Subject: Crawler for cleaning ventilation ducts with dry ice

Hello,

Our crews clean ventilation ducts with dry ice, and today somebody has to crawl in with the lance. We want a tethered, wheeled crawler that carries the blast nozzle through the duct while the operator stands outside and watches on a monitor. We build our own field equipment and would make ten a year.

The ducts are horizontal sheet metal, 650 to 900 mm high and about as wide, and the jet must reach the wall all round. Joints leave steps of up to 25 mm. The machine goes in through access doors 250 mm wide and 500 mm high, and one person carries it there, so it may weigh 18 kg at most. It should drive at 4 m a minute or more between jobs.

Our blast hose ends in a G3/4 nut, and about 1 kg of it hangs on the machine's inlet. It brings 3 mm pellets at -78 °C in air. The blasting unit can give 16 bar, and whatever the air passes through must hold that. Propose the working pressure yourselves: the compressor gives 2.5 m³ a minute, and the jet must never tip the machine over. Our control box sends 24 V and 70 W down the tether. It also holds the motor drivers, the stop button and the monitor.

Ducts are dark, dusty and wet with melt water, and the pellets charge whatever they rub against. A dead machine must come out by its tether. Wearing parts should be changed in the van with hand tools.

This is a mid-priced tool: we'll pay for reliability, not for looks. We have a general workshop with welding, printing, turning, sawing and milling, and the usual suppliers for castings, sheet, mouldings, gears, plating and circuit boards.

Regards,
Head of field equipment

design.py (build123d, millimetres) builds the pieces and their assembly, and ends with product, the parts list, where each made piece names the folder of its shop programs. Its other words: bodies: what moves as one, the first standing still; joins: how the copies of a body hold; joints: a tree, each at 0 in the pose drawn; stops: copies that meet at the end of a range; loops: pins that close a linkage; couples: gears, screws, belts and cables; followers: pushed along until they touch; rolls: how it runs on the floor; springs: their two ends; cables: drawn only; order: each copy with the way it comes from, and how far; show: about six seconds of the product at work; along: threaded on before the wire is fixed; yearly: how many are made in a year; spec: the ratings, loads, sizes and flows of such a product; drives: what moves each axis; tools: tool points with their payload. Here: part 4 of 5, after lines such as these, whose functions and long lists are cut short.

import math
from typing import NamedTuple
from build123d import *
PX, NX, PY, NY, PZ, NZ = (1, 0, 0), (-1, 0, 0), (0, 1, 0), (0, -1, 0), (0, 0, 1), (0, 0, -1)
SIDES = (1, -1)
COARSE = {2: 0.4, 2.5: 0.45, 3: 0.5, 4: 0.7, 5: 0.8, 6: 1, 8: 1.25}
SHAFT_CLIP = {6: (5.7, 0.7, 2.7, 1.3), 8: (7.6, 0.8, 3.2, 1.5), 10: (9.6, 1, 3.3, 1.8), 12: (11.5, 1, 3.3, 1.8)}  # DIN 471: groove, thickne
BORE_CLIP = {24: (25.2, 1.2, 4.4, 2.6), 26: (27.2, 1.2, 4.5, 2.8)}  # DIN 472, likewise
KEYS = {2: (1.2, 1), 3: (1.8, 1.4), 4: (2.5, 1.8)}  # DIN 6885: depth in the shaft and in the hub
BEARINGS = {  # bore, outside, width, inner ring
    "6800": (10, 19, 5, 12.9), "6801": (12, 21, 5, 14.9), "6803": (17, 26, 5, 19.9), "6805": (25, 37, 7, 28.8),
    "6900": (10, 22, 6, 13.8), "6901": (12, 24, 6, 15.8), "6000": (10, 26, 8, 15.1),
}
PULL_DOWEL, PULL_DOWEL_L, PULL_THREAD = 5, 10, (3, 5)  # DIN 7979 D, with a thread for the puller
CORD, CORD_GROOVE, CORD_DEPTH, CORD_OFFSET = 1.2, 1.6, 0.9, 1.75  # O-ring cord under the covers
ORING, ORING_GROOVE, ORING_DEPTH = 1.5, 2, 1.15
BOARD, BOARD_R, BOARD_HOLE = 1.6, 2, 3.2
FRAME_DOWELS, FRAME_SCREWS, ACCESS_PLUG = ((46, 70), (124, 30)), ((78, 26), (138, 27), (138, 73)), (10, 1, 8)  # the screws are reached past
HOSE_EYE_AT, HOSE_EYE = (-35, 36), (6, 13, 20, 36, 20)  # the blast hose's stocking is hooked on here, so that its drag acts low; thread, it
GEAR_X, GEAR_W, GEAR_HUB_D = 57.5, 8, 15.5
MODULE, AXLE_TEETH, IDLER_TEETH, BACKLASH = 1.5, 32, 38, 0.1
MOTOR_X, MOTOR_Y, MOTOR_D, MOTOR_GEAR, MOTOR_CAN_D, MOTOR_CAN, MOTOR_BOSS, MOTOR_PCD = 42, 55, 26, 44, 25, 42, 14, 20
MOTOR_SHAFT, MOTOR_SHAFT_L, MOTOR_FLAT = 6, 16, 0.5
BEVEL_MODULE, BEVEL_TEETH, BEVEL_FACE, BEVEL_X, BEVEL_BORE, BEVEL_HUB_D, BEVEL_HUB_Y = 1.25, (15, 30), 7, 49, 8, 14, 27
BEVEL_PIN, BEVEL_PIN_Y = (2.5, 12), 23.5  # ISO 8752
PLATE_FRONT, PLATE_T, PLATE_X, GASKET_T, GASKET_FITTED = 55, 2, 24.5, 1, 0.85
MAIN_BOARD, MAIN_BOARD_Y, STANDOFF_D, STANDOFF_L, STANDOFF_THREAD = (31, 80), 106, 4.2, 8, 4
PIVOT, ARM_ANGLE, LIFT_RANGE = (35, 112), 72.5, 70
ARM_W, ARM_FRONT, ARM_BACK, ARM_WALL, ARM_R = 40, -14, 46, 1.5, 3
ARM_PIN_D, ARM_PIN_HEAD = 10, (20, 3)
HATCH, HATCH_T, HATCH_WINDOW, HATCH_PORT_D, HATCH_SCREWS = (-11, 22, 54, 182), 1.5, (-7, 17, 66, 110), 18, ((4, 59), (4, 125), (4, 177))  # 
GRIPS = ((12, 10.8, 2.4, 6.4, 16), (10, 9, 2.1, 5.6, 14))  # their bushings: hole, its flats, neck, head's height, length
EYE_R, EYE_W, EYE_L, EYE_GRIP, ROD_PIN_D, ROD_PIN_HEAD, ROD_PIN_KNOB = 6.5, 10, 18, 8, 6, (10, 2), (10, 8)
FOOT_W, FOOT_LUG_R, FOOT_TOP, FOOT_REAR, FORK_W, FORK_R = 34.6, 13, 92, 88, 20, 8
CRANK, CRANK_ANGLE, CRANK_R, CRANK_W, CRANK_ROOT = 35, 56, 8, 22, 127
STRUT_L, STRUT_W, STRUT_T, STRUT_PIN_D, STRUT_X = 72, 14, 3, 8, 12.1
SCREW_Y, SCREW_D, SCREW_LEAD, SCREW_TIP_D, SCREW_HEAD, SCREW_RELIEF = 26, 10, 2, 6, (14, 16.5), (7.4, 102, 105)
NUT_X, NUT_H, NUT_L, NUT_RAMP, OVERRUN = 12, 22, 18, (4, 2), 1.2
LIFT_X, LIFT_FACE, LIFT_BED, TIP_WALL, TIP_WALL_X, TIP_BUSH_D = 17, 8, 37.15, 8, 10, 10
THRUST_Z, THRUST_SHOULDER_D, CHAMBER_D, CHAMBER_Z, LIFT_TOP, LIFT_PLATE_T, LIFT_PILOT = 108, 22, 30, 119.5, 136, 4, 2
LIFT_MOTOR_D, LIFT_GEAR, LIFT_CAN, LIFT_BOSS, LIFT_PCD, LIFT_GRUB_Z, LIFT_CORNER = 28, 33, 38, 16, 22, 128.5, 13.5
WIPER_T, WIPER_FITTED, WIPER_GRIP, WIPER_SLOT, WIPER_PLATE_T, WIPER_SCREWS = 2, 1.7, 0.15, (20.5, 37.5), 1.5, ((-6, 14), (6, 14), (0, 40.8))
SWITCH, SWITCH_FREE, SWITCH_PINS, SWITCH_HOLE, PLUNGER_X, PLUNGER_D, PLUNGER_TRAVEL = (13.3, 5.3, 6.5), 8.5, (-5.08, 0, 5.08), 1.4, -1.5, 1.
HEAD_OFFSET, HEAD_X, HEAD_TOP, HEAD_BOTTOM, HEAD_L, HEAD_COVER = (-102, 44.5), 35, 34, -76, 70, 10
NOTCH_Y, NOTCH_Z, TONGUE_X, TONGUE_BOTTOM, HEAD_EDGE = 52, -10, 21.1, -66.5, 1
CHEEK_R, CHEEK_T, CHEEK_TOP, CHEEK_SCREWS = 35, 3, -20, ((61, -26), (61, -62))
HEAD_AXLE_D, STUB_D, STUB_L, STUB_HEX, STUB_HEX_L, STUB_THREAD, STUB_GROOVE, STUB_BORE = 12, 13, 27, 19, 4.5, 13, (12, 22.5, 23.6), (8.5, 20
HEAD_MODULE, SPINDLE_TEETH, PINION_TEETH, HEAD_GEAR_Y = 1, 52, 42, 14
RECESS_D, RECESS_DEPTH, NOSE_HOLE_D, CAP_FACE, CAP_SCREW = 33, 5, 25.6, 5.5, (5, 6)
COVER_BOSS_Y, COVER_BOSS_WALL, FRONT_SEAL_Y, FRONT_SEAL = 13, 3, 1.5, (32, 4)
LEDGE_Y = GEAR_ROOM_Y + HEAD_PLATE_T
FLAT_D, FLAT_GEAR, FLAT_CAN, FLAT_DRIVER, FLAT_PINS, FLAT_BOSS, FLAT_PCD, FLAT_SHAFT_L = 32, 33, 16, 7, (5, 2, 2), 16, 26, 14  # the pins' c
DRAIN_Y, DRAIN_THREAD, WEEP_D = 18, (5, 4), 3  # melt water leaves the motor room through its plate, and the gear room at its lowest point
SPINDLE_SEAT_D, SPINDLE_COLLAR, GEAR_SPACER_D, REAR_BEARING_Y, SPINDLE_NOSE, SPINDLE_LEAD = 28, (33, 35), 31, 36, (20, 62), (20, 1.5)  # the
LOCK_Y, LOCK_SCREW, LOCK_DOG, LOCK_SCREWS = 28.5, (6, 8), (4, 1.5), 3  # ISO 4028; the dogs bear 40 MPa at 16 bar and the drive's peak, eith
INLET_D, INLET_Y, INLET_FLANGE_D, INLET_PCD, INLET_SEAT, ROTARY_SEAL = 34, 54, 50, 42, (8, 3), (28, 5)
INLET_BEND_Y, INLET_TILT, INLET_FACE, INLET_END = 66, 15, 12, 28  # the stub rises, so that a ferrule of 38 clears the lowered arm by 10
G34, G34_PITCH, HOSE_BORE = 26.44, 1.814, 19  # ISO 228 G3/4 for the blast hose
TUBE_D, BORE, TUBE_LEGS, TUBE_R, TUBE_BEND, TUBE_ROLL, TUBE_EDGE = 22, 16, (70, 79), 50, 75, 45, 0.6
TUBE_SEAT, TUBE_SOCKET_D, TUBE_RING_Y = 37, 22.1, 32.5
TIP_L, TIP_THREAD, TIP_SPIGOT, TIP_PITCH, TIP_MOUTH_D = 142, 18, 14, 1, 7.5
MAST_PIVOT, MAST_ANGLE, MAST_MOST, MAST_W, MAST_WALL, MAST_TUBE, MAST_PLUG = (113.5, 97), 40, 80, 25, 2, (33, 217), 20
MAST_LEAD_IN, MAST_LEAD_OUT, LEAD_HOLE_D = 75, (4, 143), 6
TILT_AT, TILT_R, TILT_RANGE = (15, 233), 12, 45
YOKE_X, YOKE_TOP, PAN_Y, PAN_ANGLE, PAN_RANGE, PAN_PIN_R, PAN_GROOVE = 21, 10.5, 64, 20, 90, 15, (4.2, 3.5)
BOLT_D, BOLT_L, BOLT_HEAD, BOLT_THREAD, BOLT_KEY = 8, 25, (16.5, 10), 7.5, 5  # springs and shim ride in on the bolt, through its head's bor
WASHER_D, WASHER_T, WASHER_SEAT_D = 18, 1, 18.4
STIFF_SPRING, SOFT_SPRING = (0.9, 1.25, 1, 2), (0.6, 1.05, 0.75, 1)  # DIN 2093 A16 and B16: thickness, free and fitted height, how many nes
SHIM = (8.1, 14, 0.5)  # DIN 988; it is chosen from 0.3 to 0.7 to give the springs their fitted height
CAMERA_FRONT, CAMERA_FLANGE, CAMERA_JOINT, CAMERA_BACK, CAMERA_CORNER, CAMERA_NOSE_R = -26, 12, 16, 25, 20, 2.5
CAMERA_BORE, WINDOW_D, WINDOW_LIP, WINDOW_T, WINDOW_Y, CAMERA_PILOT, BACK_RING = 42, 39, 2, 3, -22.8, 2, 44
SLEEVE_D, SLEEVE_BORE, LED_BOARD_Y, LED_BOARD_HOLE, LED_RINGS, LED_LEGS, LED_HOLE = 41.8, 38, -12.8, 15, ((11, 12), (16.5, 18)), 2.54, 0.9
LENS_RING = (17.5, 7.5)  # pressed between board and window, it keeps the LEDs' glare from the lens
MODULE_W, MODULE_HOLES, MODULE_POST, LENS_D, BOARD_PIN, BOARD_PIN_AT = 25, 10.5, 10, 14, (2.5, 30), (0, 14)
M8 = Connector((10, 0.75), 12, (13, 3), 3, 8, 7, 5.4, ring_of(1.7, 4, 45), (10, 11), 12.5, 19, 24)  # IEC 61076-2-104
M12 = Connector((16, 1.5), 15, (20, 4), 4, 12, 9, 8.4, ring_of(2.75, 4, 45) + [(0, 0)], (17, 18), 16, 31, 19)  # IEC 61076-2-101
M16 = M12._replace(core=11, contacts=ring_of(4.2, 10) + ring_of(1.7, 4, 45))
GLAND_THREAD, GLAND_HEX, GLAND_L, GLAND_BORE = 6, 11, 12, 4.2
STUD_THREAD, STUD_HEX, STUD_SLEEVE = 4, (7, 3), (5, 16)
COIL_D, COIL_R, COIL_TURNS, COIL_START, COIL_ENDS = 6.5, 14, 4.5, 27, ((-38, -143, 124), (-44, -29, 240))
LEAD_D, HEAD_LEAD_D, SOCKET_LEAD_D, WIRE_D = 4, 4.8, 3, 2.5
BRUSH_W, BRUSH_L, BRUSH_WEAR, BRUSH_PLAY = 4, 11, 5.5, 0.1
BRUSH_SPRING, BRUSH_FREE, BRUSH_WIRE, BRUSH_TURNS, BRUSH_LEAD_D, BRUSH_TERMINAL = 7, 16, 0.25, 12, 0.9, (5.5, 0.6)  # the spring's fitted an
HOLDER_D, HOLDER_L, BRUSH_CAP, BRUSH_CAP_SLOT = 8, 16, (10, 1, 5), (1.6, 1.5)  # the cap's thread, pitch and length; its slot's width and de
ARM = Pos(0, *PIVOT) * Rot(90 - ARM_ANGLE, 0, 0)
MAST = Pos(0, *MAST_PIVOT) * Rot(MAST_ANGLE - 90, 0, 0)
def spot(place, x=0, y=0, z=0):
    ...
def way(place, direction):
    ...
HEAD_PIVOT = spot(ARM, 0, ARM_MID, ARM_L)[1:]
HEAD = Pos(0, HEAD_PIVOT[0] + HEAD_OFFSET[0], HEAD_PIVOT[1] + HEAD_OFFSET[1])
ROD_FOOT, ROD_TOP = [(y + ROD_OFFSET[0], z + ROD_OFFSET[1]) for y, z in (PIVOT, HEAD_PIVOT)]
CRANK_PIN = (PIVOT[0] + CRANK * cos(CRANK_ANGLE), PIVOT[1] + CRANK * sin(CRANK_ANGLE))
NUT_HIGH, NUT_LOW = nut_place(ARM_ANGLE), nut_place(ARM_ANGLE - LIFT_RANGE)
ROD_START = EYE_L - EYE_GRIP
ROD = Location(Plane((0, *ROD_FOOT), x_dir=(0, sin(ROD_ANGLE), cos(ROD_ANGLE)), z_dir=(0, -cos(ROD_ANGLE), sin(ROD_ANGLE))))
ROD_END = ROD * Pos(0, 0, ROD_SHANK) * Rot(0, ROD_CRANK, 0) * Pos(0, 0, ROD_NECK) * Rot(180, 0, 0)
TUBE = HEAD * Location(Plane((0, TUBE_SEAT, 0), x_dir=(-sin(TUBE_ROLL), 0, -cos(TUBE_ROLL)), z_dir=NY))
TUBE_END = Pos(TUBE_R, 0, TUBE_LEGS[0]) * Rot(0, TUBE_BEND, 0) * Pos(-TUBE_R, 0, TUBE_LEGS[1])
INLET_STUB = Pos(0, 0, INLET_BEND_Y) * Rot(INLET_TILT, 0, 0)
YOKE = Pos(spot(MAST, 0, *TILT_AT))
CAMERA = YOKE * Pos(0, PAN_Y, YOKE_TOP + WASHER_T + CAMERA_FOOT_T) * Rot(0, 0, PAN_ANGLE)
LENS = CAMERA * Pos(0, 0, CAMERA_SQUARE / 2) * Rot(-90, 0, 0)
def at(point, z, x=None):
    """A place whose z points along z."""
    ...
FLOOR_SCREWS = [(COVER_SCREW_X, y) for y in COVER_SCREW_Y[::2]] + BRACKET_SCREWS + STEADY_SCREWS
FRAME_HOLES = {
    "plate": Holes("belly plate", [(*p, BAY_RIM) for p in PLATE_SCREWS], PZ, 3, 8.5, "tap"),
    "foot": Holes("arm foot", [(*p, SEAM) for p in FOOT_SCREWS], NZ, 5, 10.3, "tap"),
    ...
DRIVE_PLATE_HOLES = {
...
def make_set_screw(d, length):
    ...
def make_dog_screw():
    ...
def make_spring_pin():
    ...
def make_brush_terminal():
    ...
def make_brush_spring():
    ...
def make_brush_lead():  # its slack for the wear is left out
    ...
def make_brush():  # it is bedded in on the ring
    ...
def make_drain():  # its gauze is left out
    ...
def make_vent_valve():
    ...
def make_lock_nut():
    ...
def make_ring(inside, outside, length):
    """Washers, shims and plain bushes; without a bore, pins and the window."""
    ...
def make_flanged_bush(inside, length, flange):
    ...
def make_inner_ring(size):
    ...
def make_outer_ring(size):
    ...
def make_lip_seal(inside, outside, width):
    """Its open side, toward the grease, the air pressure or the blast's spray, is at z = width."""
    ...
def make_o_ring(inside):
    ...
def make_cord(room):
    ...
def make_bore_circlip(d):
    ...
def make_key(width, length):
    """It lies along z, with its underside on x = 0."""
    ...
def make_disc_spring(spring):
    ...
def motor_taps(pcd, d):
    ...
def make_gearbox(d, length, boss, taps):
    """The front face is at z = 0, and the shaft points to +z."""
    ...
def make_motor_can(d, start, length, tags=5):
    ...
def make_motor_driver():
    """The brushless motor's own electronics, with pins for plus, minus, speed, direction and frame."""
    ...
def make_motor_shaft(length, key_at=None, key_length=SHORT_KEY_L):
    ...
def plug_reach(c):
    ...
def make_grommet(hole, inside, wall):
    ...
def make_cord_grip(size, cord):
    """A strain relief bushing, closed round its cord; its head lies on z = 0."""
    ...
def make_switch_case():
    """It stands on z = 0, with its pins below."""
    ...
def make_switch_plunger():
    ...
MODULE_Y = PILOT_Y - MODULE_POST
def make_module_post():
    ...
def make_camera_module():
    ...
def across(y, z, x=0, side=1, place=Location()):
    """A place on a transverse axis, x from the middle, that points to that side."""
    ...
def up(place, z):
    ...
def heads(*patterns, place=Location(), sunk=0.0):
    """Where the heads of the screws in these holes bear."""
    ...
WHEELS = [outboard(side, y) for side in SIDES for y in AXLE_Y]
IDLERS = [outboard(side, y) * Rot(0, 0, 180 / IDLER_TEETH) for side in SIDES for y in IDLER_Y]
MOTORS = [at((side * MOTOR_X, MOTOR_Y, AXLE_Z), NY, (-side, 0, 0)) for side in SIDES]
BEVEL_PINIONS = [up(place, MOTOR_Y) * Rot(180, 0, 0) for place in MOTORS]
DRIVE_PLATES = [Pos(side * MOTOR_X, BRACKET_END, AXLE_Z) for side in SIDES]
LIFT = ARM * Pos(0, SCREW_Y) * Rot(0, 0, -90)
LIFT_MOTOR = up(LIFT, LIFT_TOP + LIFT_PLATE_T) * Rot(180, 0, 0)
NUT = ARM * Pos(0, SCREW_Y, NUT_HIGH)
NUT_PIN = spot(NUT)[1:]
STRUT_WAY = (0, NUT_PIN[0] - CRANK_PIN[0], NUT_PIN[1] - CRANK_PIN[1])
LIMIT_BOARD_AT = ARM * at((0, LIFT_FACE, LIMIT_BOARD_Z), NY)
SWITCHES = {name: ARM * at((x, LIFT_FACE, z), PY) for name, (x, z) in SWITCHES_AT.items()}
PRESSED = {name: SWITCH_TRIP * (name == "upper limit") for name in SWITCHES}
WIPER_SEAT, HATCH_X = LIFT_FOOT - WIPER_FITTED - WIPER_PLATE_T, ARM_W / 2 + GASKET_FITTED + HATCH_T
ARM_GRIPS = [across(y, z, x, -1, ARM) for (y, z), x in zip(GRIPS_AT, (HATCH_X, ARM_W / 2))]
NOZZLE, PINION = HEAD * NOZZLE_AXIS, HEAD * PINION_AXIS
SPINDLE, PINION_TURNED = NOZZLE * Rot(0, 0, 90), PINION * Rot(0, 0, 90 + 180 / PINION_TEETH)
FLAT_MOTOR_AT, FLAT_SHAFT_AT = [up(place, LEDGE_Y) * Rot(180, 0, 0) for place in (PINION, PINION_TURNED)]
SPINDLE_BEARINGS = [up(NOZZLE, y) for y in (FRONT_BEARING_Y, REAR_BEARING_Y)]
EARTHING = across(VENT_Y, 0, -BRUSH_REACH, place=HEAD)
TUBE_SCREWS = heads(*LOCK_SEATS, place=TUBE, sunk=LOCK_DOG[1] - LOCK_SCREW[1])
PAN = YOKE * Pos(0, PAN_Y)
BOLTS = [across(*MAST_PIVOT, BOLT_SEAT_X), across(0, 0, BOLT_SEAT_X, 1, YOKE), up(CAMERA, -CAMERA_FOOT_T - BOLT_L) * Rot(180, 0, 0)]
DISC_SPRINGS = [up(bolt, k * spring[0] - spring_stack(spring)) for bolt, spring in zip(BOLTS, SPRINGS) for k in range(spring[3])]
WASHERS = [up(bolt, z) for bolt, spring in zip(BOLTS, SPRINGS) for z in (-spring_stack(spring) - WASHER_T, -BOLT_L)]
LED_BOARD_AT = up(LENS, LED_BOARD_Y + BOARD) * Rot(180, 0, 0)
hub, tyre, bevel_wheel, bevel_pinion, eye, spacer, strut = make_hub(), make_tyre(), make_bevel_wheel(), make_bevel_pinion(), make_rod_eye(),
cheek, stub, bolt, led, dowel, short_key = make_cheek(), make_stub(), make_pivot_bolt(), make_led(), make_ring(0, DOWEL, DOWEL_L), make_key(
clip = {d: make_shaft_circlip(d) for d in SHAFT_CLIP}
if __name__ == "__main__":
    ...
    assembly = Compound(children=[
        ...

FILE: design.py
        *[place * make_cap_screw(2.5, 8) for plate in DRIVE_PLATES for place in heads(DRIVE_PLATE_HOLES["motor"], place=plate)],  # Drive motor screw
        *[place * bevel_pinion for place in BEVEL_PINIONS],  # Bevel pinion
        *[place * across(0, BEVEL_PIN_Y) * make_spring_pin() for place in BEVEL_PINIONS],  # Bevel pin
        Pos() * make_arm_foot(),  # Arm foot-1
        *[place * make_cap_screw(5, 16) for place in heads(FOOT_HOLES["screws"])],  # Foot screw
        *[across(*PIVOT, FOOT_W / 2, side) * make_flanged_bush(ARM_PIN_D, 10, 18) for side in SIDES],  # Arm bush
        *[across(*CRANK_PIN, CRANK_W / 2, side) * make_flanged_bush(STRUT_PIN_D, 7.5, 15) for side in SIDES],  # Strut bush
        ARM * make_arm(),  # Arm-1
        ARM * make_arm_nose(),  # Arm nose-1
        *[across(*HEAD_PIVOT, ARM_W / 2, side) * make_flanged_bush(HEAD_AXLE_D, 12, 20) for side in SIDES],  # Head bush
        *[place * make_button_screw(8) for place in heads(ARM_HOLES[1], place=ARM)],  # Arm screw
        across(0, 0, -ARM_W / 2 - GASKET_T, place=ARM) * make_hatch_gasket(),  # Hatch gasket-1
        across(0, 0, -HATCH_X, place=ARM) * make_hatch(),  # Hatch-1
        *[across(y, z, HATCH_X, -1, ARM) * make_cap_screw(3, 5) for y, z in HATCH_SCREWS],  # Hatch screw
        ARM_GRIPS[0] * make_cord_grip(GRIPS[0], COIL_D),  # Coil grip-1
        ARM_GRIPS[1] * make_cord_grip(GRIPS[1], HEAD_LEAD_D),  # Head lead grip-1
        across(*PIVOT) * make_arm_pin(),  # Arm pin-1
        across(*PIVOT, PINS["arm"][1], -1) * clip[ARM_PIN_D],  # Arm pin circlip-1
        up(ROD, ROD_START) * make_guide_rod(),  # Guide rod-1
        *[place * eye for place in (ROD, ROD_END)],  # Rod eye
        up(ROD_END, EYE_L) * make_lock_nut(),  # Rod lock nut-1
        across(*ROD_FOOT) * make_rod_foot_pin(),  # Rod foot pin-1
        across(*ROD_TOP) * make_rod_head_pin(),  # Rod head pin-1
        *[across(*centre, PINS[name][1], -1) * clip[ROD_PIN_D] for centre, name in ((ROD_FOOT, "foot"), (ROD_TOP, "head"))],  # Rod pin circlip
        *[across(*ROD_TOP, TONGUE_X - SPACER_L - 0.1, side) * spacer for side in SIDES],  # Rod spacer
        ARM * make_lift_frame(),  # Lift frame-1
        up(LIFT, LIFT_FOOT) * make_ring(SCREW_TIP_D, TIP_BUSH_D, TIP_WALL),  # Lift screw bush-1
        LIFT * make_lift_screw(),  # Lift screw-1
        up(LIFT, THRUST_Z) * make_inner_ring("6000"),  # Lift bearing inner-1
        up(LIFT, THRUST_Z) * make_outer_ring("6000"),  # Lift bearing outer-1
        up(LIFT, THRUST_Z - SHAFT_CLIP[SCREW_D][1]) * clip[SCREW_D],  # Lift screw circlip-1
        up(LIFT, THRUST_TOP) * make_bore_circlip(26),  # Lift bearing circlip-1
        up(LIFT, LIFT_TOP) * make_lift_motor_plate(),  # Lift motor plate-1
        *[up(LIFT, LIFT_TOP + LIFT_PLATE_T) * Pos(x, y) * make_cap_screw(3, 10) for x, y in LIFT_CORNERS],  # Lift plate screw
        LIFT_MOTOR * make_gearbox(LIFT_MOTOR_D, LIFT_GEAR, LIFT_BOSS, motor_taps(LIFT_PCD, 3)),  # Lift gearbox-1
        LIFT_MOTOR * make_motor_can(LIFT_MOTOR_D - 0.2, LIFT_GEAR, LIFT_CAN, 6),  # Lift motor-1
        LIFT_MOTOR * make_motor_shaft(MOTOR_SHAFT_L),  # Lift shaft-1
        *[place * make_cap_screw(3, 10) for place in heads(LIFT_PLATE_HOLES[1], place=up(LIFT, LIFT_TOP))],  # Lift motor screw
        LIFT * across(0, LIFT_GRUB_Z, MOTOR_SHAFT / 2 - MOTOR_FLAT + 4) * make_set_screw(4, 4),  # Lift set screw-1
        NUT * make_lift_nut(),  # Lift nut-1
        *[at((side * STRUT_X, *CRANK_PIN), (side, 0, 0), STRUT_WAY) * strut for side in SIDES],  # Strut
        across(*CRANK_PIN) * make_strut_pin(),  # Strut pin-1
        *[across(*centre, STRUT_X + STRUT_T, side) * clip[STRUT_PIN_D] for centre in (CRANK_PIN, NUT_PIN) for side in SIDES],  # Strut circlip
        up(ARM, LIFT_FOOT - WIPER_T) * make_wiper(),  # Wiper-1
        up(ARM, WIPER_SEAT) * make_wiper_plate(),  # Wiper plate-1
        *[ARM * at((x, y, WIPER_SEAT), NZ) * make_cap_screw(3, 8) for x, y in WIPER_SCREWS],  # Wiper screw
        LIMIT_BOARD_AT * make_limit_board(),  # Limit board-1
        *[LIMIT_BOARD_AT * Pos(x, y, BOARD) * make_cap_screw(3, 6) for x, y in LIMIT_BOARD_HOLES],  # Limit board screw
        *[place * make_switch_case() for place in SWITCHES.values()],  # Limit switch
        *[place * Pos(PLUNGER_X, 0, -PRESSED[name]) * make_switch_plunger() for name, place in SWITCHES.items()],  # Switch plunger
        across(*HEAD_PIVOT) * make_head_axle(),  # Head axle-1
        *[HEAD * across(0, 0, x) * cheek for x in (TONGUE_X, -TONGUE_X - CHEEK_T)],  # Cheek
        *[place * make_button_screw(10) for side in SIDES for place in heads(HEAD_HOLES[side], place=HEAD, sunk=-CHEEK_T)],  # Cheek screw
        *[across(*HEAD_PIVOT, TONGUE_X + CHEEK_T, side) * Rot(0, 0, 30) * stub for side in SIDES],  # Stub
        HEAD * make_head_body(),  # Head body-1
        HEAD * make_head_cover(),  # Head cover-1

        HEAD * at((0, HEAD_COVER + CORD_DEPTH / 2, 0), NY) * make_cord(gear_room()),  # Head cord-1
        *[up(place, -5.5) * dowel for place in heads(HEAD_HOLES["dowels"], place=HEAD)],  # Head dowel
        *[place * make_cap_screw(4, 16) for place in heads(HEAD_COVER_HOLES["screws"], place=HEAD)],  # Head screw
        heads(HEAD_HOLES["valve"], place=HEAD)[0] * make_vent_valve(),  # Vent valve-1
        heads(HEAD_HOLES["lock"], place=HEAD, sunk=0.3)[0] * make_set_screw(8, 8),  # Lock plug-1
        heads(HEAD_HOLES["drain"], place=HEAD)[0] * make_drain(),  # Drain-1
        up(NOZZLE, FRONT_SEAL_Y + FRONT_SEAL[1]) * Rot(180, 0, 0) * make_lip_seal(BEARINGS["6805"][0] - 0.3, FRONT_SEAL[0] + 0.2, FRONT_SEAL[1]),  # Front seal-1
        PINION * make_bearing_cap(),  # Bearing cap-1
        up(PINION, CAP_FACE) * Rot(180, 0, 0) * make_cap_screw(*CAP_SCREW),  # Bearing cap screw-1
        up(EARTHING, BRUSH_TERMINAL[1]) * make_brush_holder(),  # Brush holder-1
        EARTHING * make_brush(),  # Earthing brush-1
        EARTHING * make_brush_spring(),  # Brush spring-1
        EARTHING * make_brush_lead(),  # Brush lead-1
        EARTHING * make_brush_terminal(),  # Brush terminal-1
        EARTHING * Rot(180, 0, 0) * make_brush_cap(),  # Brush cap-1
        SPINDLE * make_spindle(),  # Spindle-1
        SPINDLE * Pos(SPINDLE_SEAT_D / 2 - KEYS[SPINDLE_KEY][0], 0, SPINDLE_KEY_Y) * make_key(SPINDLE_KEY, SHORT_KEY_L),  # Spindle key-1
        up(SPINDLE, HEAD_GEAR_Y) * make_spindle_gear(),  # Spindle gear-1
        SPINDLE * make_gear_spacer(),  # Gear spacer-1
        up(SPINDLE, SLIP_RING_Y) * make_slip_ring(),  # Slip ring-1
        up(SPINDLE, TUBE_RING_Y + ORING_GROOVE / 2) * make_o_ring(TUBE_D + ORING_DEPTH - ORING),  # Tube O-ring-1
        *[place * make_dog_screw() for place in TUBE_SCREWS],  # Tube screw
        *[place * make_inner_ring("6805") for place in SPINDLE_BEARINGS],  # Spindle bearing inner
        *[place * make_outer_ring("6805") for place in SPINDLE_BEARINGS],  # Spindle bearing outer
        PINION_TURNED * make_pinion(),  # Pinion-1
        PINION_TURNED * Pos(MOTOR_SHAFT / 2 - KEYS[PINION_KEY][0], 0, PINION_KEY_Y) * make_key(PINION_KEY, SHORT_KEY_L),  # Pinion key-1
        up(PINION, PINION_BEARING_Y) * make_inner_ring("6803"),  # Pinion bearing inner-1
        up(PINION, PINION_BEARING_Y) * make_outer_ring("6803"),  # Pinion bearing outer-1
        HEAD * make_nozzle_motor_plate(),  # Nozzle motor plate-1
        *[place * make_countersunk_screw(3, 10) for place in heads(HEAD_PLATE_HOLES["ears"], place=HEAD)],  # Nozzle plate screw
        FLAT_MOTOR_AT * make_gearbox(FLAT_D, FLAT_GEAR, FLAT_BOSS, motor_taps(FLAT_PCD, 3)),  # Nozzle gearbox-1
        up(PINION, LEDGE_Y + FLAT_GEAR) * make_ring(0, FLAT_D, FLAT_CAN),  # Nozzle motor-1
        up(PINION, LEDGE_Y + FLAT_GEAR + FLAT_CAN) * make_motor_driver(),  # Nozzle motor driver-1
        FLAT_SHAFT_AT * make_motor_shaft(FLAT_SHAFT_L, LEDGE_Y - PINION_KEY_Y - SHORT_KEY_L),  # Nozzle motor shaft-1
        *[place * make_countersunk_screw(3, 8) for place in heads(HEAD_PLATE_HOLES["motor"], place=HEAD)],  # Nozzle motor screw
        NOZZLE * make_hose_inlet(),  # Hose inlet-1
        up(NOZZLE, INLET_Y) * make_lip_seal(SPINDLE_NOSE[0] - 0.3, ROTARY_SEAL[0] + 0.2, ROTARY_SEAL[1]),  # Rotary seal-1
        *[place * make_cap_screw(4, 10) for place in heads(INLET_HOLES, place=NOZZLE)],  # Inlet screw
        TUBE * make_blast_tube(),  # Blast tube-1
        TUBE * TUBE_END * make_tip(),  # Tip-1
        up(TUBE * TUBE_END, TIP_RELIEF[1] + ORING_GROOVE / 2) * make_o_ring(TIP_RELIEF[0] + ORING_DEPTH - ORING),  # Tip O-ring-1
        up(TUBE * TUBE_END, -TIP_SPIGOT) * make_nozzle_insert(),  # Nozzle insert-1
        Pos() * make_mast_bracket(),  # Mast bracket-1
        *[Pos(x, y, z - 5.5) * dowel for x, y, z in FRAME_HOLES["dowels"].at],  # Mast dowel
        *[place * make_cap_screw(4, 30) for place in heads(MAST_BRACKET_HOLES["screws"])],  # Mast bracket screw
        MAST * make_mast_foot(),  # Mast foot-1
        MAST * make_mast_tube(),  # Mast tube-1
        *[place * make_grommet(LEAD_HOLE_D, LEAD_D, MAST_WALL) for place in heads(*MAST_TUBE_HOLES[1:], place=MAST)],  # Mast grommet
        MAST * make_mast_top(),  # Mast top-1
        *[place * make_countersunk_screw(3, 8) for place in heads(MAST_TUBE_HOLES[0], place=MAST)],  # Mast screw
        YOKE * make_yoke(),  # Yoke-1
        PAN * Pos(0, PAN_PIN_R, YOKE_TOP - 6) * dowel,  # Pan stop-1
        *[place * bolt for place in BOLTS],  # Pivot bolt
        *[place * make_ring(BOLT_D + 0.2, WASHER_D, WASHER_T) for place in WASHERS],  # Friction washer
        *[up(place, -SHIM[2]) * make_ring(*SHIM) for place in BOLTS],  # Spring shim
        *[place * make_disc_spring(STIFF_SPRING) for place in DISC_SPRINGS[:2]],  # Mast spring
        *[place * make_disc_spring(SOFT_SPRING) for place in DISC_SPRINGS[2:]],  # Camera spring
        CAMERA * make_camera_foot(),  # Camera foot-1
        *[place * make_countersunk_screw(3, 16) for place in heads(CAMERA_FOOT_HOLES["screws"], place=CAMERA)],  # Camera foot screw
        LENS * make_camera_back(),  # Camera back-1
        LENS * make_camera_barrel(),  # Camera barrel-1
        *[place * make_cap_screw(3, 10) for place in heads(BARREL_HOLES, place=LENS)],  # Barrel screw
        up(LENS, CAMERA_JOINT + ORING_DEPTH / 2) * make_o_ring(BACK_RING),  # Back O-ring-1
        up(LENS, (CAMERA_FRONT + WINDOW_LIP + WINDOW_Y) / 2) * make_o_ring(WINDOW_D),  # Window O-ring-1
        up(LENS, WINDOW_Y) * make_ring(0, SLEEVE_D, WINDOW_T),  # Window-1
        LENS * make_front_sleeve(),  # Front sleeve-1
        LENS * make_rear_sleeve(),  # Rear sleeve-1
        LENS * Pos(*BOARD_PIN_AT, LED_BOARD_Y + 0.3) * make_ring(0, *BOARD_PIN),  # Board pin-1
        LED_BOARD_AT * make_led_board(),  # LED board-1
        up(LENS, (WINDOW_Y + WINDOW_T + LED_BOARD_Y - LENS_RING[1]) / 2) * make_ring(LENS_D, *LENS_RING),  # Lens ring-1
        *[up(LED_BOARD_AT * place, BOARD) * led for place in LEDS],  # LED
        *[LENS * Pos(x, y, PILOT_Y) * Rot(180, 0, 0) * make_module_post() for x, y in MODULE_CORNERS],  # Module post
        LENS * make_camera_module(),  # Camera module-1
        *[LENS * Pos(x, y, MODULE_Y - BOARD) * Rot(180, 0, 0) * make_cap_screw(2, 5) for x, y in MODULE_CORNERS],  # Module screw
    ])


# ---- The product
ALUMINIUM, STAINLESS, FREE_STAINLESS, BRONZE, ACETAL = "aluminium 6061-T6", "stainless steel 304", "stainless steel 303", "phosphor bronze", "acetal (POM)"
MATT, BRIGHT, NICKEL = "matt anodised aluminium", "polished stainless steel", "polished nickel"
FLOOR_FRAME = Location()


def n(name, *numbers):
    """Copies of a piece by their numbers."""
    return [f"{name}-{k}" for k in numbers]


def every(name, count):
    return n(name, *range(1, count + 1))


def one(*names):
    return [f"{name}-1" for name in names]


def thread(male, d, pitch, start, end):
    return {"male": male, "d": d, "pitch": pitch, "from": list(start), "to": list(end)}


def tapped(*patterns):
    return [thread(False, h.d, h.pitch, p, Vector(p) + Vector(h.along) * h.depth) for h in patterns for p in h.at]


def on_axis(male, d, pitch, start, end):
    return thread(male, d, pitch, (0, 0, start), (0, 0, end))


def made(material, finish, names, **more):
    return {name: {"folder": name.lower().replace(" ", "_"), "material": material, "finish": finish, **more} for name in names.split(", ")}


def bought(what, names, material=None, finish=None, grams=None, **more):
    facts = {"material": material, "finish": finish, "grams": grams}
    return {name: {"bought": what, **{k: v for k, v in facts.items() if v}, **more} for name in names.split(", ")}


def gear_motor(what, names, grams, taps):
    gearbox, motor, shaft = names.split(", ")
    return bought(what, gearbox, "steel", "steel", grams[0], threads=tapped(taps)) | bought(what, motor, "steel", "grey zinc steel", grams[1]) | bought(what, shaft, "steel C45", "steel", grams[2])


def circlip(kind, table, d, names, grams):
    return bought(f"{kind}, {d} x {table[d][1]}", names, "spring steel", "blackened steel", grams, flexible=True)


def cold_bearing(size, name, grams):
    what = "stainless ball bearing {}, {} x {} x {}, PTFE seals, clearance C4, PFPE grease for -80 C".format(size, *BEARINGS[size])
    return bought(what, f"{name} inner", "stainless steel 420", "stainless steel", grams[0]) | bought(what, f"{name} outer", "stainless steel 420", "stainless steel", grams[1])


def screws(what, names):
    return bought(what, names, finish="stainless steel")


SHAFT, HOUSING = ("external circlip DIN 471", SHAFT_CLIP), ("internal circlip DIN 472", BORE_CLIP)
BEVEL_SET = "bevel gear set, module 1.25, 15 and 30 teeth, hardened"
NOZZLE_MOTOR_NAME = "brushless flat motor 32 mm with built-in driver, speed and direction inputs, 24 V, 15 W, on a planetary gear 64:1, 75 rpm, 1.2 N m, for -55 C"
ARM_SOCKET_NAME, PLUG_NAME = "circular connector M12 A, 5 pins, shielded, panel, 60 V, 4 A", "moulded cable plug M12 A, 5 pins, shielded, angled, 60 V, 4 A, on a coiled lead"
LEAD_SOCKET_NAME, LEAD_PLUG_NAME = "circular connector M8 A, 4 pins, shielded, panel, 30 V, 3 A, IP67", "moulded cable plug M8 A, 4 pins, shielded, angled, 30 V, 3 A, on its lead"
TETHER_NAME, SWITCH_NAME = "circular connector M16, 14 pins, panel, 60 V, 3 A, IP67", "sealed long-stroke microswitch 13.3 x 5.3 x 6.5, changeover, 2 A 24 V, board pins"
BRUSH_NAME = f"motor carbon brush 4 x 4 x 11, with spring and cap; spring of {BRUSH_TURNS} turns of {BRUSH_WIRE}, free length {BRUSH_FREE}"


def panel_thread(c):
    return on_axis(True, *c.panel, -c.tail, 0)


def coupling_thread(c, male):
    return on_axis(True, c.thread, 1, 0, plug_reach(c)) if male else on_axis(False, c.thread, 1, c.flange[1] - c.depth, c.flange[1])


PIECES = (
    made("brass C360", NICKEL, "Left housing, Right housing")
    | made(ALUMINIUM, NICKEL, "Left cover, Right cover, Centre frame, Arm foot, Arm nose, Camera barrel")
    | made(ALUMINIUM, "aluminium", "Belly plate, Cover post, Left motor bracket, Right motor bracket, Drive motor plate, Axle steady, Hub, Lift frame, Lift motor plate, Nozzle motor plate, Nozzle insert")
    | made("aluminium 5052-H32", "aluminium", "Wiper plate")
    | made(ALUMINIUM, MATT, "Head body, Head cover, Mast foot, Mast top")
    | made("brass C360", "satin nickel", "Mast bracket", threads=tapped(pivot_holes(MAST_BRACKET_X, *MAST_PIVOT)[1]))
    | made(ALUMINIUM, MATT, "Yoke", threads=tapped(pivot_holes(YOKE_X, 0, 0)[1]))
    | made(ALUMINIUM, MATT, "Camera foot", threads=tapped(CAMERA_FOOT_HOLES["bolt"]))
    | made(ALUMINIUM, MATT, "Camera back")
    | made("aluminium 6063-T6", MATT, "Mast tube")
    | made(ALUMINIUM, "polished aluminium", "Blast tube", threads=tapped(TIP_SOCKET))
    | made(ALUMINIUM, MATT, "Tip", threads=[on_axis(True, TIP_THREAD, TIP_PITCH, -TIP_SPIGOT, TIP_RELIEF[1])])
    | made(STAINLESS, BRIGHT, "Arm, Hatch, Cheek, Strut")
    | made("stainless spring steel 301", BRIGHT, "Guide rod")
    | made(FREE_STAINLESS, "stainless steel", "Axle, Drive axle, Idler pin, Arm pin, Rod foot pin, Rod head pin, Rod spacer, Bridle ring, Spindle gear, Gear spacer")
    | made(ALUMINIUM, "nickel", "Hose inlet", threads=[thread(True, G34, G34_PITCH, spot(INLET_STUB, z=INLET_RELIEF[2]), spot(INLET_STUB, z=INLET_END))])
    | made(BRONZE, "bronze", "Strut pin, Pinion, Slip ring")
    | made(FREE_STAINLESS, "stainless steel", "Head axle", threads=tapped(*HEAD_AXLE_HOLES))
    | made(FREE_STAINLESS, "stainless steel", "Stub", threads=[on_axis(True, 8, COARSE[8], -STUB_THREAD, STUB_RELIEF[1])])
    | made(FREE_STAINLESS, "stainless steel", "Pivot bolt", threads=[on_axis(True, 6, COARSE[6], -BOLT_L - BOLT_THREAD, BOLT_RELIEF[1])])
    | made(FREE_STAINLESS, "stainless steel", "Lift screw", threads=[on_axis(True, SCREW_D, SCREW_LEAD, SCREW_START, SCREW_RELIEF[1])])
    | made("stainless steel 420", "stainless steel", "Spindle", threads=tapped(*LOCK_HOLES))
    | made(FREE_STAINLESS, "stainless steel", "Bearing cap", threads=tapped(CAP_HOLE))
    | made("brass C360", "brass", "Brush holder")
    | made("brass C360", "brass", "Brush cap", threads=[on_axis(True, *BRUSH_CAP[:2], 0, BRUSH_CAP[2])])
    | made("steel C45", "blackened steel", "Axle gear, Idler, Pinion shaft")
    | made(BRONZE, "bronze", "Lift nut", threads=[on_axis(False, SCREW_D, SCREW_LEAD, -NUT_L / 2, NUT_L / 2)])
    | made(BRONZE, "nickel", "Rod eye", threads=tapped(EYE_HOLES["rod"]))
    | made("rubber NBR", "#5b68dc rubber", "Tyre")
    | made("rubber NBR", "black rubber", "Belly gasket, Hatch gasket, Wiper")
    | made(ACETAL, "#1d5c9c plastic", "Bumper")
    | made(ACETAL, "black plastic", "Front sleeve, Rear sleeve")
    | made("FR4", "green", "Main board, Limit board")
    | made("FR4", "white", "LED board")
    | gear_motor("planetary gear motor 26 mm, 24 V, 20 W, 200:1, 30 rpm, 2.5 N m", "Drive gearbox, Drive motor, Drive shaft", (115, 105, 5), motor_taps(MOTOR_PCD, 2.5))
    | gear_motor("planetary gear motor 28 mm, 24 V, 139:1, 43 rpm, 0.8 N m", "Lift gearbox, Lift motor, Lift shaft", (85.8, 85, 5.3), motor_taps(LIFT_PCD, 3))
    | gear_motor(NOZZLE_MOTOR_NAME, "Nozzle gearbox, Nozzle motor, Nozzle motor shaft", (130, 57, 4), motor_taps(FLAT_PCD, 3))
    | bought(NOZZLE_MOTOR_NAME, "Nozzle motor driver", "aluminium", "black plastic", 14)
    | bought(BEVEL_SET + ", wheel", "Bevel wheel", "steel C45", "blackened steel", 38)
    | bought(BEVEL_SET + ", pinion", "Bevel pinion", "steel C45", "blackened steel", 14)
    | bought("slotted spring pin ISO 8752 2.5 x 12, heavy duty, 4.38 kN", "Bevel pin", "spring steel", "blackened steel", 0.27, flexible=True)
    | bought("BEARING 6901", "Axle bearing inner, Axle bearing outer")
    | bought("BEARING 6000", "Lift bearing inner, Lift bearing outer")
    | cold_bearing("6805", "Spindle bearing", (9, 13))
    | cold_bearing("6803", "Pinion bearing", (3, 5))
    | bought("BEARING 6800", "Steady bearing inner, Steady bearing outer")
    | bought("BEARING 6801", "Rear shaft bearing inner, Rear shaft bearing outer")
    | bought("BEARING 6900", "Front shaft bearing inner, Front shaft bearing outer")
    | bought("sintered bronze bush 8 x 12 x 8", "Idler bush", "sintered bronze", "bronze", 3.3)
    | bought("sintered bronze bush 6 x 10 x 8", "Lift screw bush", "sintered bronze", "bronze", 2.7)
    | bought("flanged plain bush 10 x 12 x 10, flange 18, plastic", "Arm bush", "PA6", "dark grey plastic", 0.7)
    | bought("flanged plain bush 8 x 10 x 7.5, flange 15, plastic", "Strut bush", "PA6", "dark grey plastic", 0.5)
    | bought("flanged plain bush 12 x 14 x 12, flange 20, plastic", "Head bush", "PA6", "dark grey plastic", 0.9)
    | bought("rotary shaft seal 12 x 24 x 5, type A, nbr", "Axle seal", "rubber NBR", "black rubber", 3)
    | bought("spring-loaded rotary seal 20 x 28 x 5, PTFE, 20 bar, -100 C", "Rotary seal", "PTFE", "white plastic", 2, flexible=True)
    | bought("spring-loaded rotary seal 25 x 32 x 4, PTFE, -100 C", "Front seal", "PTFE", "white plastic", 1.8, flexible=True)
    | bought("O-ring cord 1.2, NBR, joined to a ring", "Cover cord", "rubber NBR", "black rubber", 1)
    | bought("O-ring cord 1.2, silicone, joined to a ring", "Head cord", "silicone", "red rubber", 0.4)
    | bought("O-ring 22 x 1.5, low-temperature silicone, -100 C", "Tube O-ring", "silicone", "red rubber", 0.15)
    | bought("O-ring 16 x 1.5, low-temperature silicone, -100 C", "Tip O-ring", "silicone", "red rubber", 0.1)
    | bought("flat sealing ring DIN 7603 4 x 8 x 1, copper, for M4", "Cover screw seal", "copper", "copper", 0.3)
    | bought("ORING 19x1.5", "Port O-ring")
    | bought("ORING 39x1.5", "Window O-ring")
    | bought("ORING 44x1.5", "Back O-ring")
    | circlip(*SHAFT, 12, "Gear circlip", 0.5)
    | circlip(*SHAFT, 10, "Arm pin circlip, Lift screw circlip", 0.4)
    | circlip(*SHAFT, 8, "Idler circlip, Strut circlip", 0.25)
    | circlip(*SHAFT, 6, "Rod pin circlip", 0.15)
    | circlip(*HOUSING, 24, "Axle bearing circlip", 1.4)
    | circlip(*HOUSING, 26, "Lift bearing circlip", 1.6)
    | bought("feather key DIN 6885 A, 4 x 4 x 8, steel C45", "Gear key", "steel C45", "steel", 0.9)
    | bought("feather key DIN 6885 A, 4 x 4 x 16, steel C45", "Drive key", "steel C45", "steel", 1.9)
    | bought("feather key DIN 6885 A, 3 x 3 x 6, steel C45", "Spindle key", "steel C45", "steel", 0.4)
    | bought("feather key DIN 6885 A, 2 x 2 x 10, steel C45", "Motor key", "steel C45", "steel", 0.3)
    | bought("feather key DIN 6885 A, 2 x 2 x 6, steel C45", "Pinion key", "steel C45", "steel", 0.2)
    | bought("disc spring DIN 2093 A, 16 x 8.2 x 0.9, 1010 N", "Mast spring", "spring steel", "dark grey steel", 1.05, flexible=True)
    | bought("disc spring DIN 2093 B, 16 x 8.2 x 0.6, 410 N", "Camera spring", "spring steel", "dark grey steel", 0.7, flexible=True)
    | bought("shim DIN 988, 8 x 14 x 0.5, hard", "Spring shim", "spring steel", "steel", 0.4)
    | bought("thrust washer 18 x 8.2 x 1, bronze, run dry", "Friction washer", BRONZE, "bronze", 1.8)
    | bought("ISO2338 2.5x30", "Board pin")
    | bought("ISO2338 4x10", "Housing dowel, Drive plate dowel, Head dowel, Mast dowel, Pan stop")
    | bought("pull-out dowel pin DIN 7979 D 5 x 10, with inside thread M3, stainless", "Floor dowel", FREE_STAINLESS, "stainless steel", 1.2, threads=[on_axis(False, PULL_THREAD[0], COARSE[PULL_THREAD[0]], 0, PULL_THREAD[1])])
    | screws("ISO4762 M2x5", "Module screw")
    | screws("ISO4762 M2.5x8", "Drive motor screw")
    | screws("ISO4762 M3x5", "Main board screw, Hatch screw")
    | screws("ISO4762 M3x6", "Limit board screw")
    | screws("ISO4762 M3x8", "Wiper screw")
    | screws("ISO4762 M3x10", "Drive plate screw, Lift plate screw, Lift motor screw, Barrel screw")
    | screws("ISO4762 M4x10", "Bumper screw, Inlet screw")
    | screws("ISO4762 M4x16", "Head screw")
    | screws("ISO4762 M4x30", "Mast bracket screw")
    | screws("ISO4762 M4x35", "Cover screw")
    | screws("ISO4762 M5x6", "Bearing cap screw")
    | screws("ISO4762 M5x12", "Housing screw")
    | screws("ISO4762 M5x16", "Foot screw")
    | screws("ISO10642 M3x8", "Nozzle motor screw, Mast screw")
    | screws("ISO10642 M3x10", "Belly screw, Nozzle plate screw")
    | screws("ISO10642 M3x16", "Camera foot screw")
    | screws("ISO10642 M4x10", "Floor screw")
    | screws("ISO10642 M5x12", "Wheel screw")
    | screws("ISO7380 M4x8", "Arm screw")
    | screws("ISO7380 M4x10", "Cheek screw")
    | screws("ISO4026 M4x4", "Lift set screw")
    | screws("ISO4026 M4x5", "Grease plug")
    | screws("ISO4026 M8x8", "Lock plug")
    | bought("dog point set screw ISO 4028 M6 x 8, stainless A2", "Tube screw", STAINLESS, "stainless steel", 1.2, threads=[on_axis(True, LOCK_SCREW[0], COARSE[LOCK_SCREW[0]], LOCK_DOG[1] - LOCK_SCREW[1], 0)])
    | bought("taper screw plug DIN906 M10x1, steel, hexagon socket 5", "Access plug", "steel", "zinc steel", 3.9, threads=[on_axis(True, *ACCESS_PLUG[:2], -ACCESS_PLUG[2], 0)])
    | bought("eye bolt M6, 75 kg, stainless A2", "Hose eye", STAINLESS, "stainless steel", 45, threads=[on_axis(True, HOSE_EYE[0], COARSE[HOSE_EYE[0]], -HOSE_EYE[1], 0)])
    | bought(BRUSH_NAME, "Earthing brush", "graphite", "dark grey", 0.29)
    | bought(BRUSH_NAME, "Brush spring", "spring steel", "steel", 0.046, flexible=True)
    | bought(BRUSH_NAME, "Brush lead", "copper", "copper", 0.04, flexible=True)
    | bought(BRUSH_NAME, "Brush terminal", "brass", "brass", 0.15)
    | bought("breather drain plug M5, with stainless gauze, brass", "Drain", "brass", "nickel", 1.8, threads=[on_axis(True, DRAIN_THREAD[0], COARSE[DRAIN_THREAD[0]], -DRAIN_THREAD[1], 0)])
    | bought("check valve M5, opens outward at 0.05 bar, brass", "Vent valve", "brass", "nickel", 2.8, threads=[on_axis(True, 5, COARSE[5], -4, 0)])
    | bought("ISO4035 M6", "Rod lock nut")
    | bought("blind clinch standoff M3 x 8, shank 4.2, flush head, steel", "Board standoff", "zinc steel", "zinc steel", 0.72, threads=[on_axis(False, 3, COARSE[3], STANDOFF_L - STANDOFF_THREAD, STANDOFF_L)])
    | bought("male-female hexagon standoff M2 x 10 + 3, 4 across flats, brass", "Module post", "brass", "brass", 1.2, threads=[on_axis(True, 2, 0.4, -3, 0), on_axis(False, 2, 0.4, MODULE_POST - 4, MODULE_POST)])
    | bought("swage stud M4 for 2.5 mm wire rope", "Bridle stud", STAINLESS, "stainless steel", 3, threads=[on_axis(True, 4, COARSE[4], -STUD_THREAD, 0)])
    | bought("brass cable gland M8 x 1.25, cable 2.5 to 4.5 mm, IP68", "Gland", "brass", "nickel", 7, threads=[on_axis(True, 8, COARSE[8], -GLAND_THREAD, 0)])
    | bought("strain relief bushing, hole 12 x 10.8, round cord 6.8", "Coil grip", "PA6", "black plastic", 1.39)
    | bought("strain relief bushing, hole 10 x 9, round cord 5", "Head lead grip", "PA6", "black plastic", 0.95)
    | bought("slim rubber grommet, hole 6, bore 4, panel 2", "Mast grommet", "rubber", "black rubber", 0.2, flexible=True)
    | bought("nylon cable bush 15 x 13 x 11.5", "Port bush", "PA6", "white plastic", 0.55)
    | bought("foam lens ring 14 x 17.5 x 7.5, black", "Lens ring", "foam", "black rubber", 0.1)
    | bought(TETHER_NAME, "Tether socket", "brass", "nickel", 19, threads=[panel_thread(M16)])

    | bought(TETHER_NAME, "Tether contacts", "PA6", "black plastic", 4)
    | bought(ARM_SOCKET_NAME, "Arm socket", "brass", "nickel", 18, threads=[panel_thread(M12), coupling_thread(M12, False)])
    | bought(ARM_SOCKET_NAME, "Arm socket contacts", "PA6", "black plastic", 3)
    | bought(PLUG_NAME, "Plug ring", "brass", "nickel", 13, threads=[coupling_thread(M12, True)])
    | bought(PLUG_NAME, "Plug", "TPU", "black plastic", 8)
    | bought(LEAD_SOCKET_NAME, "Lead socket", "brass", "nickel", 5, threads=[panel_thread(M8), coupling_thread(M8, False)])
    | bought(LEAD_SOCKET_NAME, "Lead socket contacts", "PA6", "black plastic", 0.9)
    | bought(LEAD_PLUG_NAME, "Lead plug ring", "brass", "nickel", 1.7, threads=[coupling_thread(M8, True)])
    | bought(LEAD_PLUG_NAME, "Camera plug, Head plug", "TPU", "black plastic", 3.3)
    | bought(SWITCH_NAME, "Limit switch", "PBT", "black plastic", 0.5)
    | bought(SWITCH_NAME, "Switch plunger", "PBT", "red plastic", 0.01)
    | bought("white LED 3 mm, 20 mA, legs clipped", "LED", "PC", "white plastic", 0.1)
    | bought("board camera 25 x 25, PAL, 12 V, 1 W, with 2.8 mm lens", "Camera module", "FR4", "black plastic", 9)
    | bought("window 41.8 x 3, toughened glass", "Window", "glass", "clear", 10)
)

WHEEL_NAMES = [f"{side} {place} wheel" for side in ("left", "right") for place in ("front", "middle", "rear")]
IDLER_NAMES = [f"{side} {place} idler" for side in ("left", "right") for place in ("front", "rear")]
PINION_NAMES = ["left drive pinion", "right drive pinion"]
AXLES = ["Axle-1", "Drive axle-1", "Axle-2", "Axle-3", "Drive axle-2", "Axle-4"]
GEAR_KEYS = ["Gear key-1", "Drive key-1", "Gear key-2", "Gear key-3", "Drive key-2", "Gear key-4"]
HOUSINGS, MOTOR_BRACKETS = one("Left housing", "Right housing"), one("Left motor bracket", "Right motor bracket")


def wheel_body(k):
    bevel = n("Bevel wheel", k // 3 + 1) + n("Steady bearing inner", k // 3 + 1) if k % 3 == 2 else []
    return [AXLES[k - 1], GEAR_KEYS[k - 1], *n("Axle bearing inner", 2 * k - 1, 2 * k), *bevel, *[f"{name}-{k}" for name in ("Axle gear", "Gear circlip", "Hub", "Tyre", "Wheel screw")]]


# The bridle's ring trails on its two ropes, whose ends are brazed into it and swaged into the studs; it is listed with the chassis
BODIES = {
    "chassis": one("Centre frame"),
    **{name: wheel_body(k) for k, name in enumerate(WHEEL_NAMES, 1)},
    **{name: n("Idler", k) + n("Idler bush", k) for k, name in enumerate(IDLER_NAMES, 1)},
    **{name: [f"{part}-{k}" for part in ("Pinion shaft", "Drive shaft", "Motor key", "Bevel pinion", "Bevel pin", "Front shaft bearing inner", "Rear shaft bearing inner")] for k, name in enumerate(PINION_NAMES, 1)},
    "arm": one("Arm", "Arm nose", "Coil grip", "Head lead grip", "Arm pin", "Arm pin circlip", "Lift frame", "Lift screw bush", "Lift bearing outer", "Lift bearing circlip", "Lift motor plate", "Lift gearbox", "Lift motor", "Limit board")
    + one("Hatch", "Hatch gasket", "Wiper", "Wiper plate") + every("Hatch screw", 3) + every("Wiper screw", 3)
    + every("Head bush", 2) + every("Arm screw", 5) + every("Lift plate screw", 4) + every("Lift motor screw", 4) + every("Limit board screw", 3) + every("Limit switch", len(SWITCHES)),
    "lift screw": one("Lift screw", "Lift bearing inner", "Lift screw circlip", "Lift shaft", "Lift set screw"),
    "lift nut": one("Lift nut") + n("Strut circlip", 3, 4),
    "struts": every("Strut", 2),
    **{f"{name} plunger": n("Switch plunger", k) for k, name in enumerate(SWITCHES, 1)},
    "guide rod": one("Guide rod", "Rod lock nut") + every("Rod eye", 2),
    "head": one("Head body", "Head cover", "Head cord", "Head axle", "Pinion bearing outer", "Nozzle motor plate", "Nozzle gearbox", "Nozzle motor", "Hose inlet", "Rotary seal", "Rod head pin")
    + every("Cheek", 2) + every("Cheek screw", 4) + every("Stub", 2) + every("Head dowel", 2) + every("Head screw", 6) + every("Spindle bearing outer", 2) + every("Nozzle plate screw", 2)
    + every("Nozzle motor screw", 4) + every("Inlet screw", 3) + every("Rod spacer", 2) + n("Rod pin circlip", 2)
    + one("Front seal", "Bearing cap", "Bearing cap screw", "Nozzle motor driver", "Brush holder", "Brush spring", "Brush lead", "Brush terminal", "Brush cap")
    + one("Vent valve", "Drain", "Lock plug", "Head plug") + n("Lead socket", 2) + n("Lead socket contacts", 2) + n("Lead plug ring", 2),
    "earthing brush": one("Earthing brush"),
    "nozzle": one("Spindle", "Spindle key", "Spindle gear", "Gear spacer", "Slip ring", "Tube O-ring", "Blast tube", "Tip", "Tip O-ring", "Nozzle insert")
    + every("Spindle bearing inner", 2) + every("Tube screw", LOCK_SCREWS),
    "nozzle pinion": one("Pinion", "Pinion key", "Pinion bearing inner", "Nozzle motor shaft"),
    "mast": one("Mast foot", "Mast tube", "Mast top") + every("Mast grommet", 2) + every("Mast screw", 2) + every("Friction washer", 4),
    "yoke": one("Yoke", "Pan stop", "Camera spring") + n("Pivot bolt", 2) + n("Spring shim", 2),
    "camera": one("Camera foot", "Camera back", "Camera barrel", "Back O-ring", "Window O-ring", "Window", "Front sleeve", "Rear sleeve", "LED board", "Board pin", "Camera module", "Lens ring", "Gland")
    + every("Camera foot screw", 2) + every("Barrel screw", 4) + every("LED", len(LEDS)) + every("Module post", 4) + every("Module screw", 4)
    + n("Pivot bolt", 3) + n("Spring shim", 3) + n("Friction washer", 5, 6) + n("Camera spring", 2),
}

# Floor screws, plugs, sockets, the gland, the bearing cap and its screw are set with sealant, and so is each housing's face round its screws and dowels; no join names it
JOINS = [
    *[[f"Housing dowel-{k}", "Centre frame-1", "press"] for k in range(1, 5)],
    *[[f"Floor dowel-{k + 1}", HOUSINGS[k // 4], "press"] for k in range(8)],
    *[[f"Drive plate dowel-{k + 1}", MOTOR_BRACKETS[k // 2], "press"] for k in range(4)],
    *[[f"Mast dowel-{k}", "Centre frame-1", "press"] for k in (1, 2)],
    *[[f"Head dowel-{k}", "Head body-1", "press"] for k in (1, 2)],
    *[[f"Board standoff-{k}", "Belly plate-1", "press"] for k in range(1, 5)],
    *[[f"Idler pin-{k + 1}", HOUSINGS[k // 2], "press"] for k in range(4)],
    *[[f"Idler bush-{k}", f"Idler-{k}", "press"] for k in range(1, 5)],
    *[[f"Axle bearing inner-{k + 1}", AXLES[k // 2], "press"] for k in range(12)],
    *[[f"Steady bearing inner-{k}", f"Drive axle-{k}", "press"] for k in (1, 2)],
    *[[f"{part}-{k}", f"Pinion shaft-{k}", "press"] for part in ("Front shaft bearing inner", "Rear shaft bearing inner", "Bevel pin") for k in (1, 2)],
    *[[f"Axle seal-{k + 1}", HOUSINGS[k // 3], "press"] for k in range(6)],
    *[[f"Tyre-{k}", f"Hub-{k}", "overmould"] for k in range(1, 7)],
    *[[f"{bush}-{k}", seat, "press"] for bush, seat in (("Arm bush", "Arm foot-1"), ("Strut bush", "Arm foot-1"), ("Head bush", "Arm nose-1")) for k in (1, 2)],
    *[[switch, "Limit board-1", "solder"] for switch in every("Limit switch", len(SWITCHES))],
    *[[f"Spindle bearing inner-{k}", "Spindle-1", "press"] for k in (1, 2)],
    *[[led, "LED board-1", "solder"] for led in every("LED", len(LEDS))],
    ["Lift screw bush-1", "Lift frame-1", "press"],
    ["Lift bearing inner-1", "Lift screw-1", "press"],
    ["Pinion bearing inner-1", "Pinion-1", "press"],
    ["Rotary seal-1", "Hose inlet-1", "press"],
    ["Pan stop-1", "Yoke-1", "press"],
    ["Front seal-1", "Head cover-1", "press"],
    ["Bearing cap-1", "Head cover-1", "press"],
    ["Slip ring-1", "Spindle-1", "press"],
    ["Brush holder-1", "Head body-1", "press"],
    ["Coil grip-1", "Hatch-1", "snap"],
    ["Head lead grip-1", "Arm-1", "snap"],
    ["Guide rod-1", "Rod eye-1", "glue"],  # the lower eye has no lock nut, so its thread is bonded with high-strength thread locker
    ["Lens ring-1", "LED board-1", "glue"],
    *[[f"Friction washer-{k + 1}", ("Mast foot-1", "Mast top-1")[k // 2], "glue"] for k in range(4)],
    *[[f"Port bush-{k}", "Centre frame-1", "glue"] for k in (1, 2)],
    ["Board pin-1", "Camera back-1", "press"],
]


def joint(name, on, moves, place, axis, kind="hinge", **more):
    return {"name": name, "type": kind, "on": on, "moves": moves, "at": list(spot(place)), "axis": list(axis), **more}


ALONG_ARM, ARM_FACE = way(ARM, PZ), way(ARM, NY)
JOINTS = [
    *[joint(name, "chassis", name, up(place, TYRE_MID), PX) for name, place in zip(WHEEL_NAMES, WHEELS)],
    *[joint(name, "chassis", name, up(place, GEAR_X), PX) for name, place in zip(IDLER_NAMES, IDLERS)],
    *[joint(name, "chassis", name, place, NY) for name, place in zip(PINION_NAMES, MOTORS)],
    joint("lift", "chassis", "arm", ARM, NX, range=[-LIFT_RANGE, 0]),  # the limit switches open at its ends
    joint("head pitch", "arm", "head", across(*HEAD_PIVOT), NX),
    joint("guide rod", "chassis", "guide rod", ROD, NX),
    joint("struts", "chassis", "struts", across(*CRANK_PIN), NX),
    joint("lift nut", "arm", "lift nut", NUT, ALONG_ARM, "slide", range=[NUT_LOW - NUT_HIGH - OVERRUN, OVERRUN]),  # from wall to wall of the lift frame
    joint("lift screw", "arm", "lift screw", up(LIFT, THRUST_Z), ALONG_ARM),
    *[joint(name, "arm", f"{name} plunger", place * Pos(PLUNGER_X, 0, SWITCH_FREE), ARM_FACE, "slide", range=[-PRESSED[name], PLUNGER_TRAVEL - PRESSED[name]]) for name, place in SWITCHES.items()],
    joint("nozzle", "head", "nozzle", NOZZLE, PY),
    joint("earthing brush", "head", "earthing brush", EARTHING, NX, "slide", range=[-BRUSH_WEAR, BRUSH_PLAY]),
    joint("nozzle pinion", "head", "nozzle pinion", PINION, PY),
    joint("mast", "chassis", "mast", MAST, PX, range=[-MAST_ANGLE, MAST_MOST - MAST_ANGLE], holds_by=["Friction washer-2", "Mast bracket-1"]),
    joint("camera tilt", "mast", "yoke", YOKE, PX, range=[-TILT_RANGE, TILT_RANGE], holds_by=["Friction washer-4", "Yoke-1"]),
    joint("camera pan", "yoke", "camera", PAN, PZ, range=[-PAN_RANGE - PAN_ANGLE, PAN_RANGE - PAN_ANGLE], holds_by=["Friction washer-6", "Yoke-1"]),
]


def side_couples(s):
    """From the middle wheel out through the idlers, and back to the motor."""
    couples = [{"follows": PINION_NAMES[s], "drive": WHEEL_NAMES[3 * s + 1], "ratio": SIDES[s] * BEVEL_TEETH[1] / BEVEL_TEETH[0], "between": [f"Bevel pinion-{s + 1}", f"Bevel wheel-{s + 1}"]}]
    for end in (0, 1):
        idler, wheel = 2 * s + end, 3 * s + 2 * end
        couples.append({"follows": IDLER_NAMES[idler], "drive": WHEEL_NAMES[3 * s + 1], "ratio": -AXLE_TEETH / IDLER_TEETH, "between": [f"Idler-{idler + 1}", f"Axle gear-{3 * s + 2}"]})
        couples.append({"follows": WHEEL_NAMES[wheel], "drive": IDLER_NAMES[idler], "ratio": -IDLER_TEETH / AXLE_TEETH, "between": [f"Axle gear-{wheel + 1}", f"Idler-{idler + 1}"]})
    return couples


def put(copies, side=None, travel=30):
    return {"put": copies, "from": list(side), "travel": travel} if side else {"put": copies}


def led_in(copies, *moves):
    return {"put": copies, "path": [list(move) for move in moves]}


def built(name, *steps):
    return {"group": name, "steps": list(steps)}


def bearing_unit(name, k=1):
    return n(f"{name} bearing inner", k) + n(f"{name} bearing outer", k)


def share(name, s, count):
    """One side's copies of a piece."""
    return n(name, *range(count * s + 1, count * (s + 1) + 1))


def drive_steps(s):
    """The motor, and the pinion in its own bearings."""
    k, inboard = s + 1, (-SIDES[s], 0, 0)
    motor = [f"{part}-{k}" for part in ("Drive gearbox", "Drive motor", "Drive shaft")]
    return [
        put([MOTOR_BRACKETS[s]]),
        put(share("Drive plate dowel", s, 2), PY, 10),
        built(f"pinion shaft {k}", put(n("Pinion shaft", k)), put(bearing_unit("Rear shaft", k), NY, 38)),
        put([f"@pinion shaft {k}"], PY, 45),
        put(bearing_unit("Front shaft", k), NY, 22),
        put(n("Bevel pinion", k), NY, 15),
        put(n("Bevel pin", k), inboard, 22),
        built(f"motor {k}", put(n("Drive motor plate", k)), put(motor, PY, 20), put(share("Drive motor screw", s, 4), NY, 20), put(n("Motor key", k), inboard, 4)),
        put([f"@motor {k}"], PY, 20),
        put(share("Drive plate screw", s, 2), PY, 15),
    ]


def housing_steps(s):
    """Each side is built and run on the bench, and then screwed to the frame."""
    side, out, inboard = SIDES[s], (SIDES[s], 0, 0), (-SIDES[s], 0, 0)
    lowered = lambda copies, slide: led_in(copies, (-side * slide, 0, 0), (0, 0, 75))
    steps = [put([HOUSINGS[s]])]
    for k in (2 * s + 1, 2 * s + 2):
        steps += [put(n("Idler pin", k), out, 25), built(f"idler {k}", put(n("Idler", k)), put(n("Idler bush", k), out, 12)), lowered([f"@idler {k}"], 12), lowered(n("Idler circlip", k), 4)]
    for k in range(3 * s + 1, 3 * s + 4):
        driven = k % 3 == 2
        steps += [built(f"axle {k}", put([AXLES[k - 1]]), put(bearing_unit("Axle", 2 * k - 1), inboard, 36), put(bearing_unit("Axle", 2 * k), out, 30), put([GEAR_KEYS[k - 1]], PY, 10)), put([f"@axle {k}"], out, 52)]
        steps += [put(n("Axle bearing circlip", k), out, 20), put(n("Axle seal", k), out, 20), lowered(n("Axle gear", k), 28.5 if driven else 13)]
        steps += [lowered(n("Bevel wheel", s + 1), 18)] if driven else []
        steps += [lowered(n("Gear circlip", k), 10 if driven else 4)]
    steps += [
        built(f"steady {s + 1}", put(n("Axle steady", s + 1)), put(bearing_unit("Steady", s + 1), out, 8)),
        lowered([f"@steady {s + 1}"], 5.5),
        built(f"drive {s + 1}", *drive_steps(s)),
        led_in([f"@drive {s + 1}"], (0, 8, 0), (0, 0, 70)),
        put(share("Cover post", s, 2), PZ, 70),
        put(share("Floor dowel", s, 4), NZ, 12),
        put(share("Floor screw", s, len(FLOOR_SCREWS)), NZ, 12),
        put(n("Grease plug", s + 1), NY, 8),
    ]
    return [
        built(f"side {s + 1}", *steps),
        put(share("Housing dowel", s, 2), out, 12),
        put(n("Port bush", s + 1), out, 14),
        put(n("Port O-ring", s + 1), out, 6),
        put([f"@side {s + 1}"], out, 10),
        put(share("Housing screw", s, len(FRAME_SCREWS)), out, 60),
        put(share("Access plug", s, len(FRAME_SCREWS)), out, 8),
    ]


def closing_steps(s):
    out = (SIDES[s], 0, 0)
    steps = [put(n("Cover cord", s + 1), PZ, 5), put(one(("Left cover", "Right cover")[s]), PZ, 30)]
    steps += [put(n(name, *range(3 * s + 1, 3 * s + 4)), PZ, 42) for name in ("Cover screw seal", "Cover screw")]
    steps += [put(n("Bumper", s + 1), PY, 10), put(n("Bumper screw", 2 * s + 1, 2 * s + 2), PY, 26), put(n("Bridle stud", s + 1), PY, 8)]
    for k in range(3 * s + 1, 3 * s + 4):
        steps += [built(f"wheel {k}", put(n("Hub", k)), put(n("Tyre", k), out, 30)), put([f"@wheel {k}"], out, 30), put(n("Wheel screw", k), out, 15)]
    return steps


DOWN_ARM, ARM_REAR, MAST_UP, MAST_DOWN, MAST_REAR = way(ARM, NZ), way(ARM, PY), way(MAST, PZ), way(MAST, NZ), way(MAST, PY)
AHEAD, BEHIND, DOWN_STRUT = way(LENS, NZ), way(LENS, PZ), -Vector(STRUT_WAY).normalized()
ORDER = [
    put(one("Centre frame")),
    *housing_steps(0),
    *housing_steps(1),
    put(one("Arm socket", "Arm socket contacts"), NY, 22),
    put(one("Tether socket", "Tether contacts"), PY, 22),
    put(one("Lead socket", "Lead socket contacts"), PY, 18),
    put(one("Hose eye"), PY, 15),
    put(every("Mast dowel", 2), PZ, 10),
    put(one("Mast bracket"), PZ, 10),
    put(every("Mast bracket screw", 2), PZ, 38),
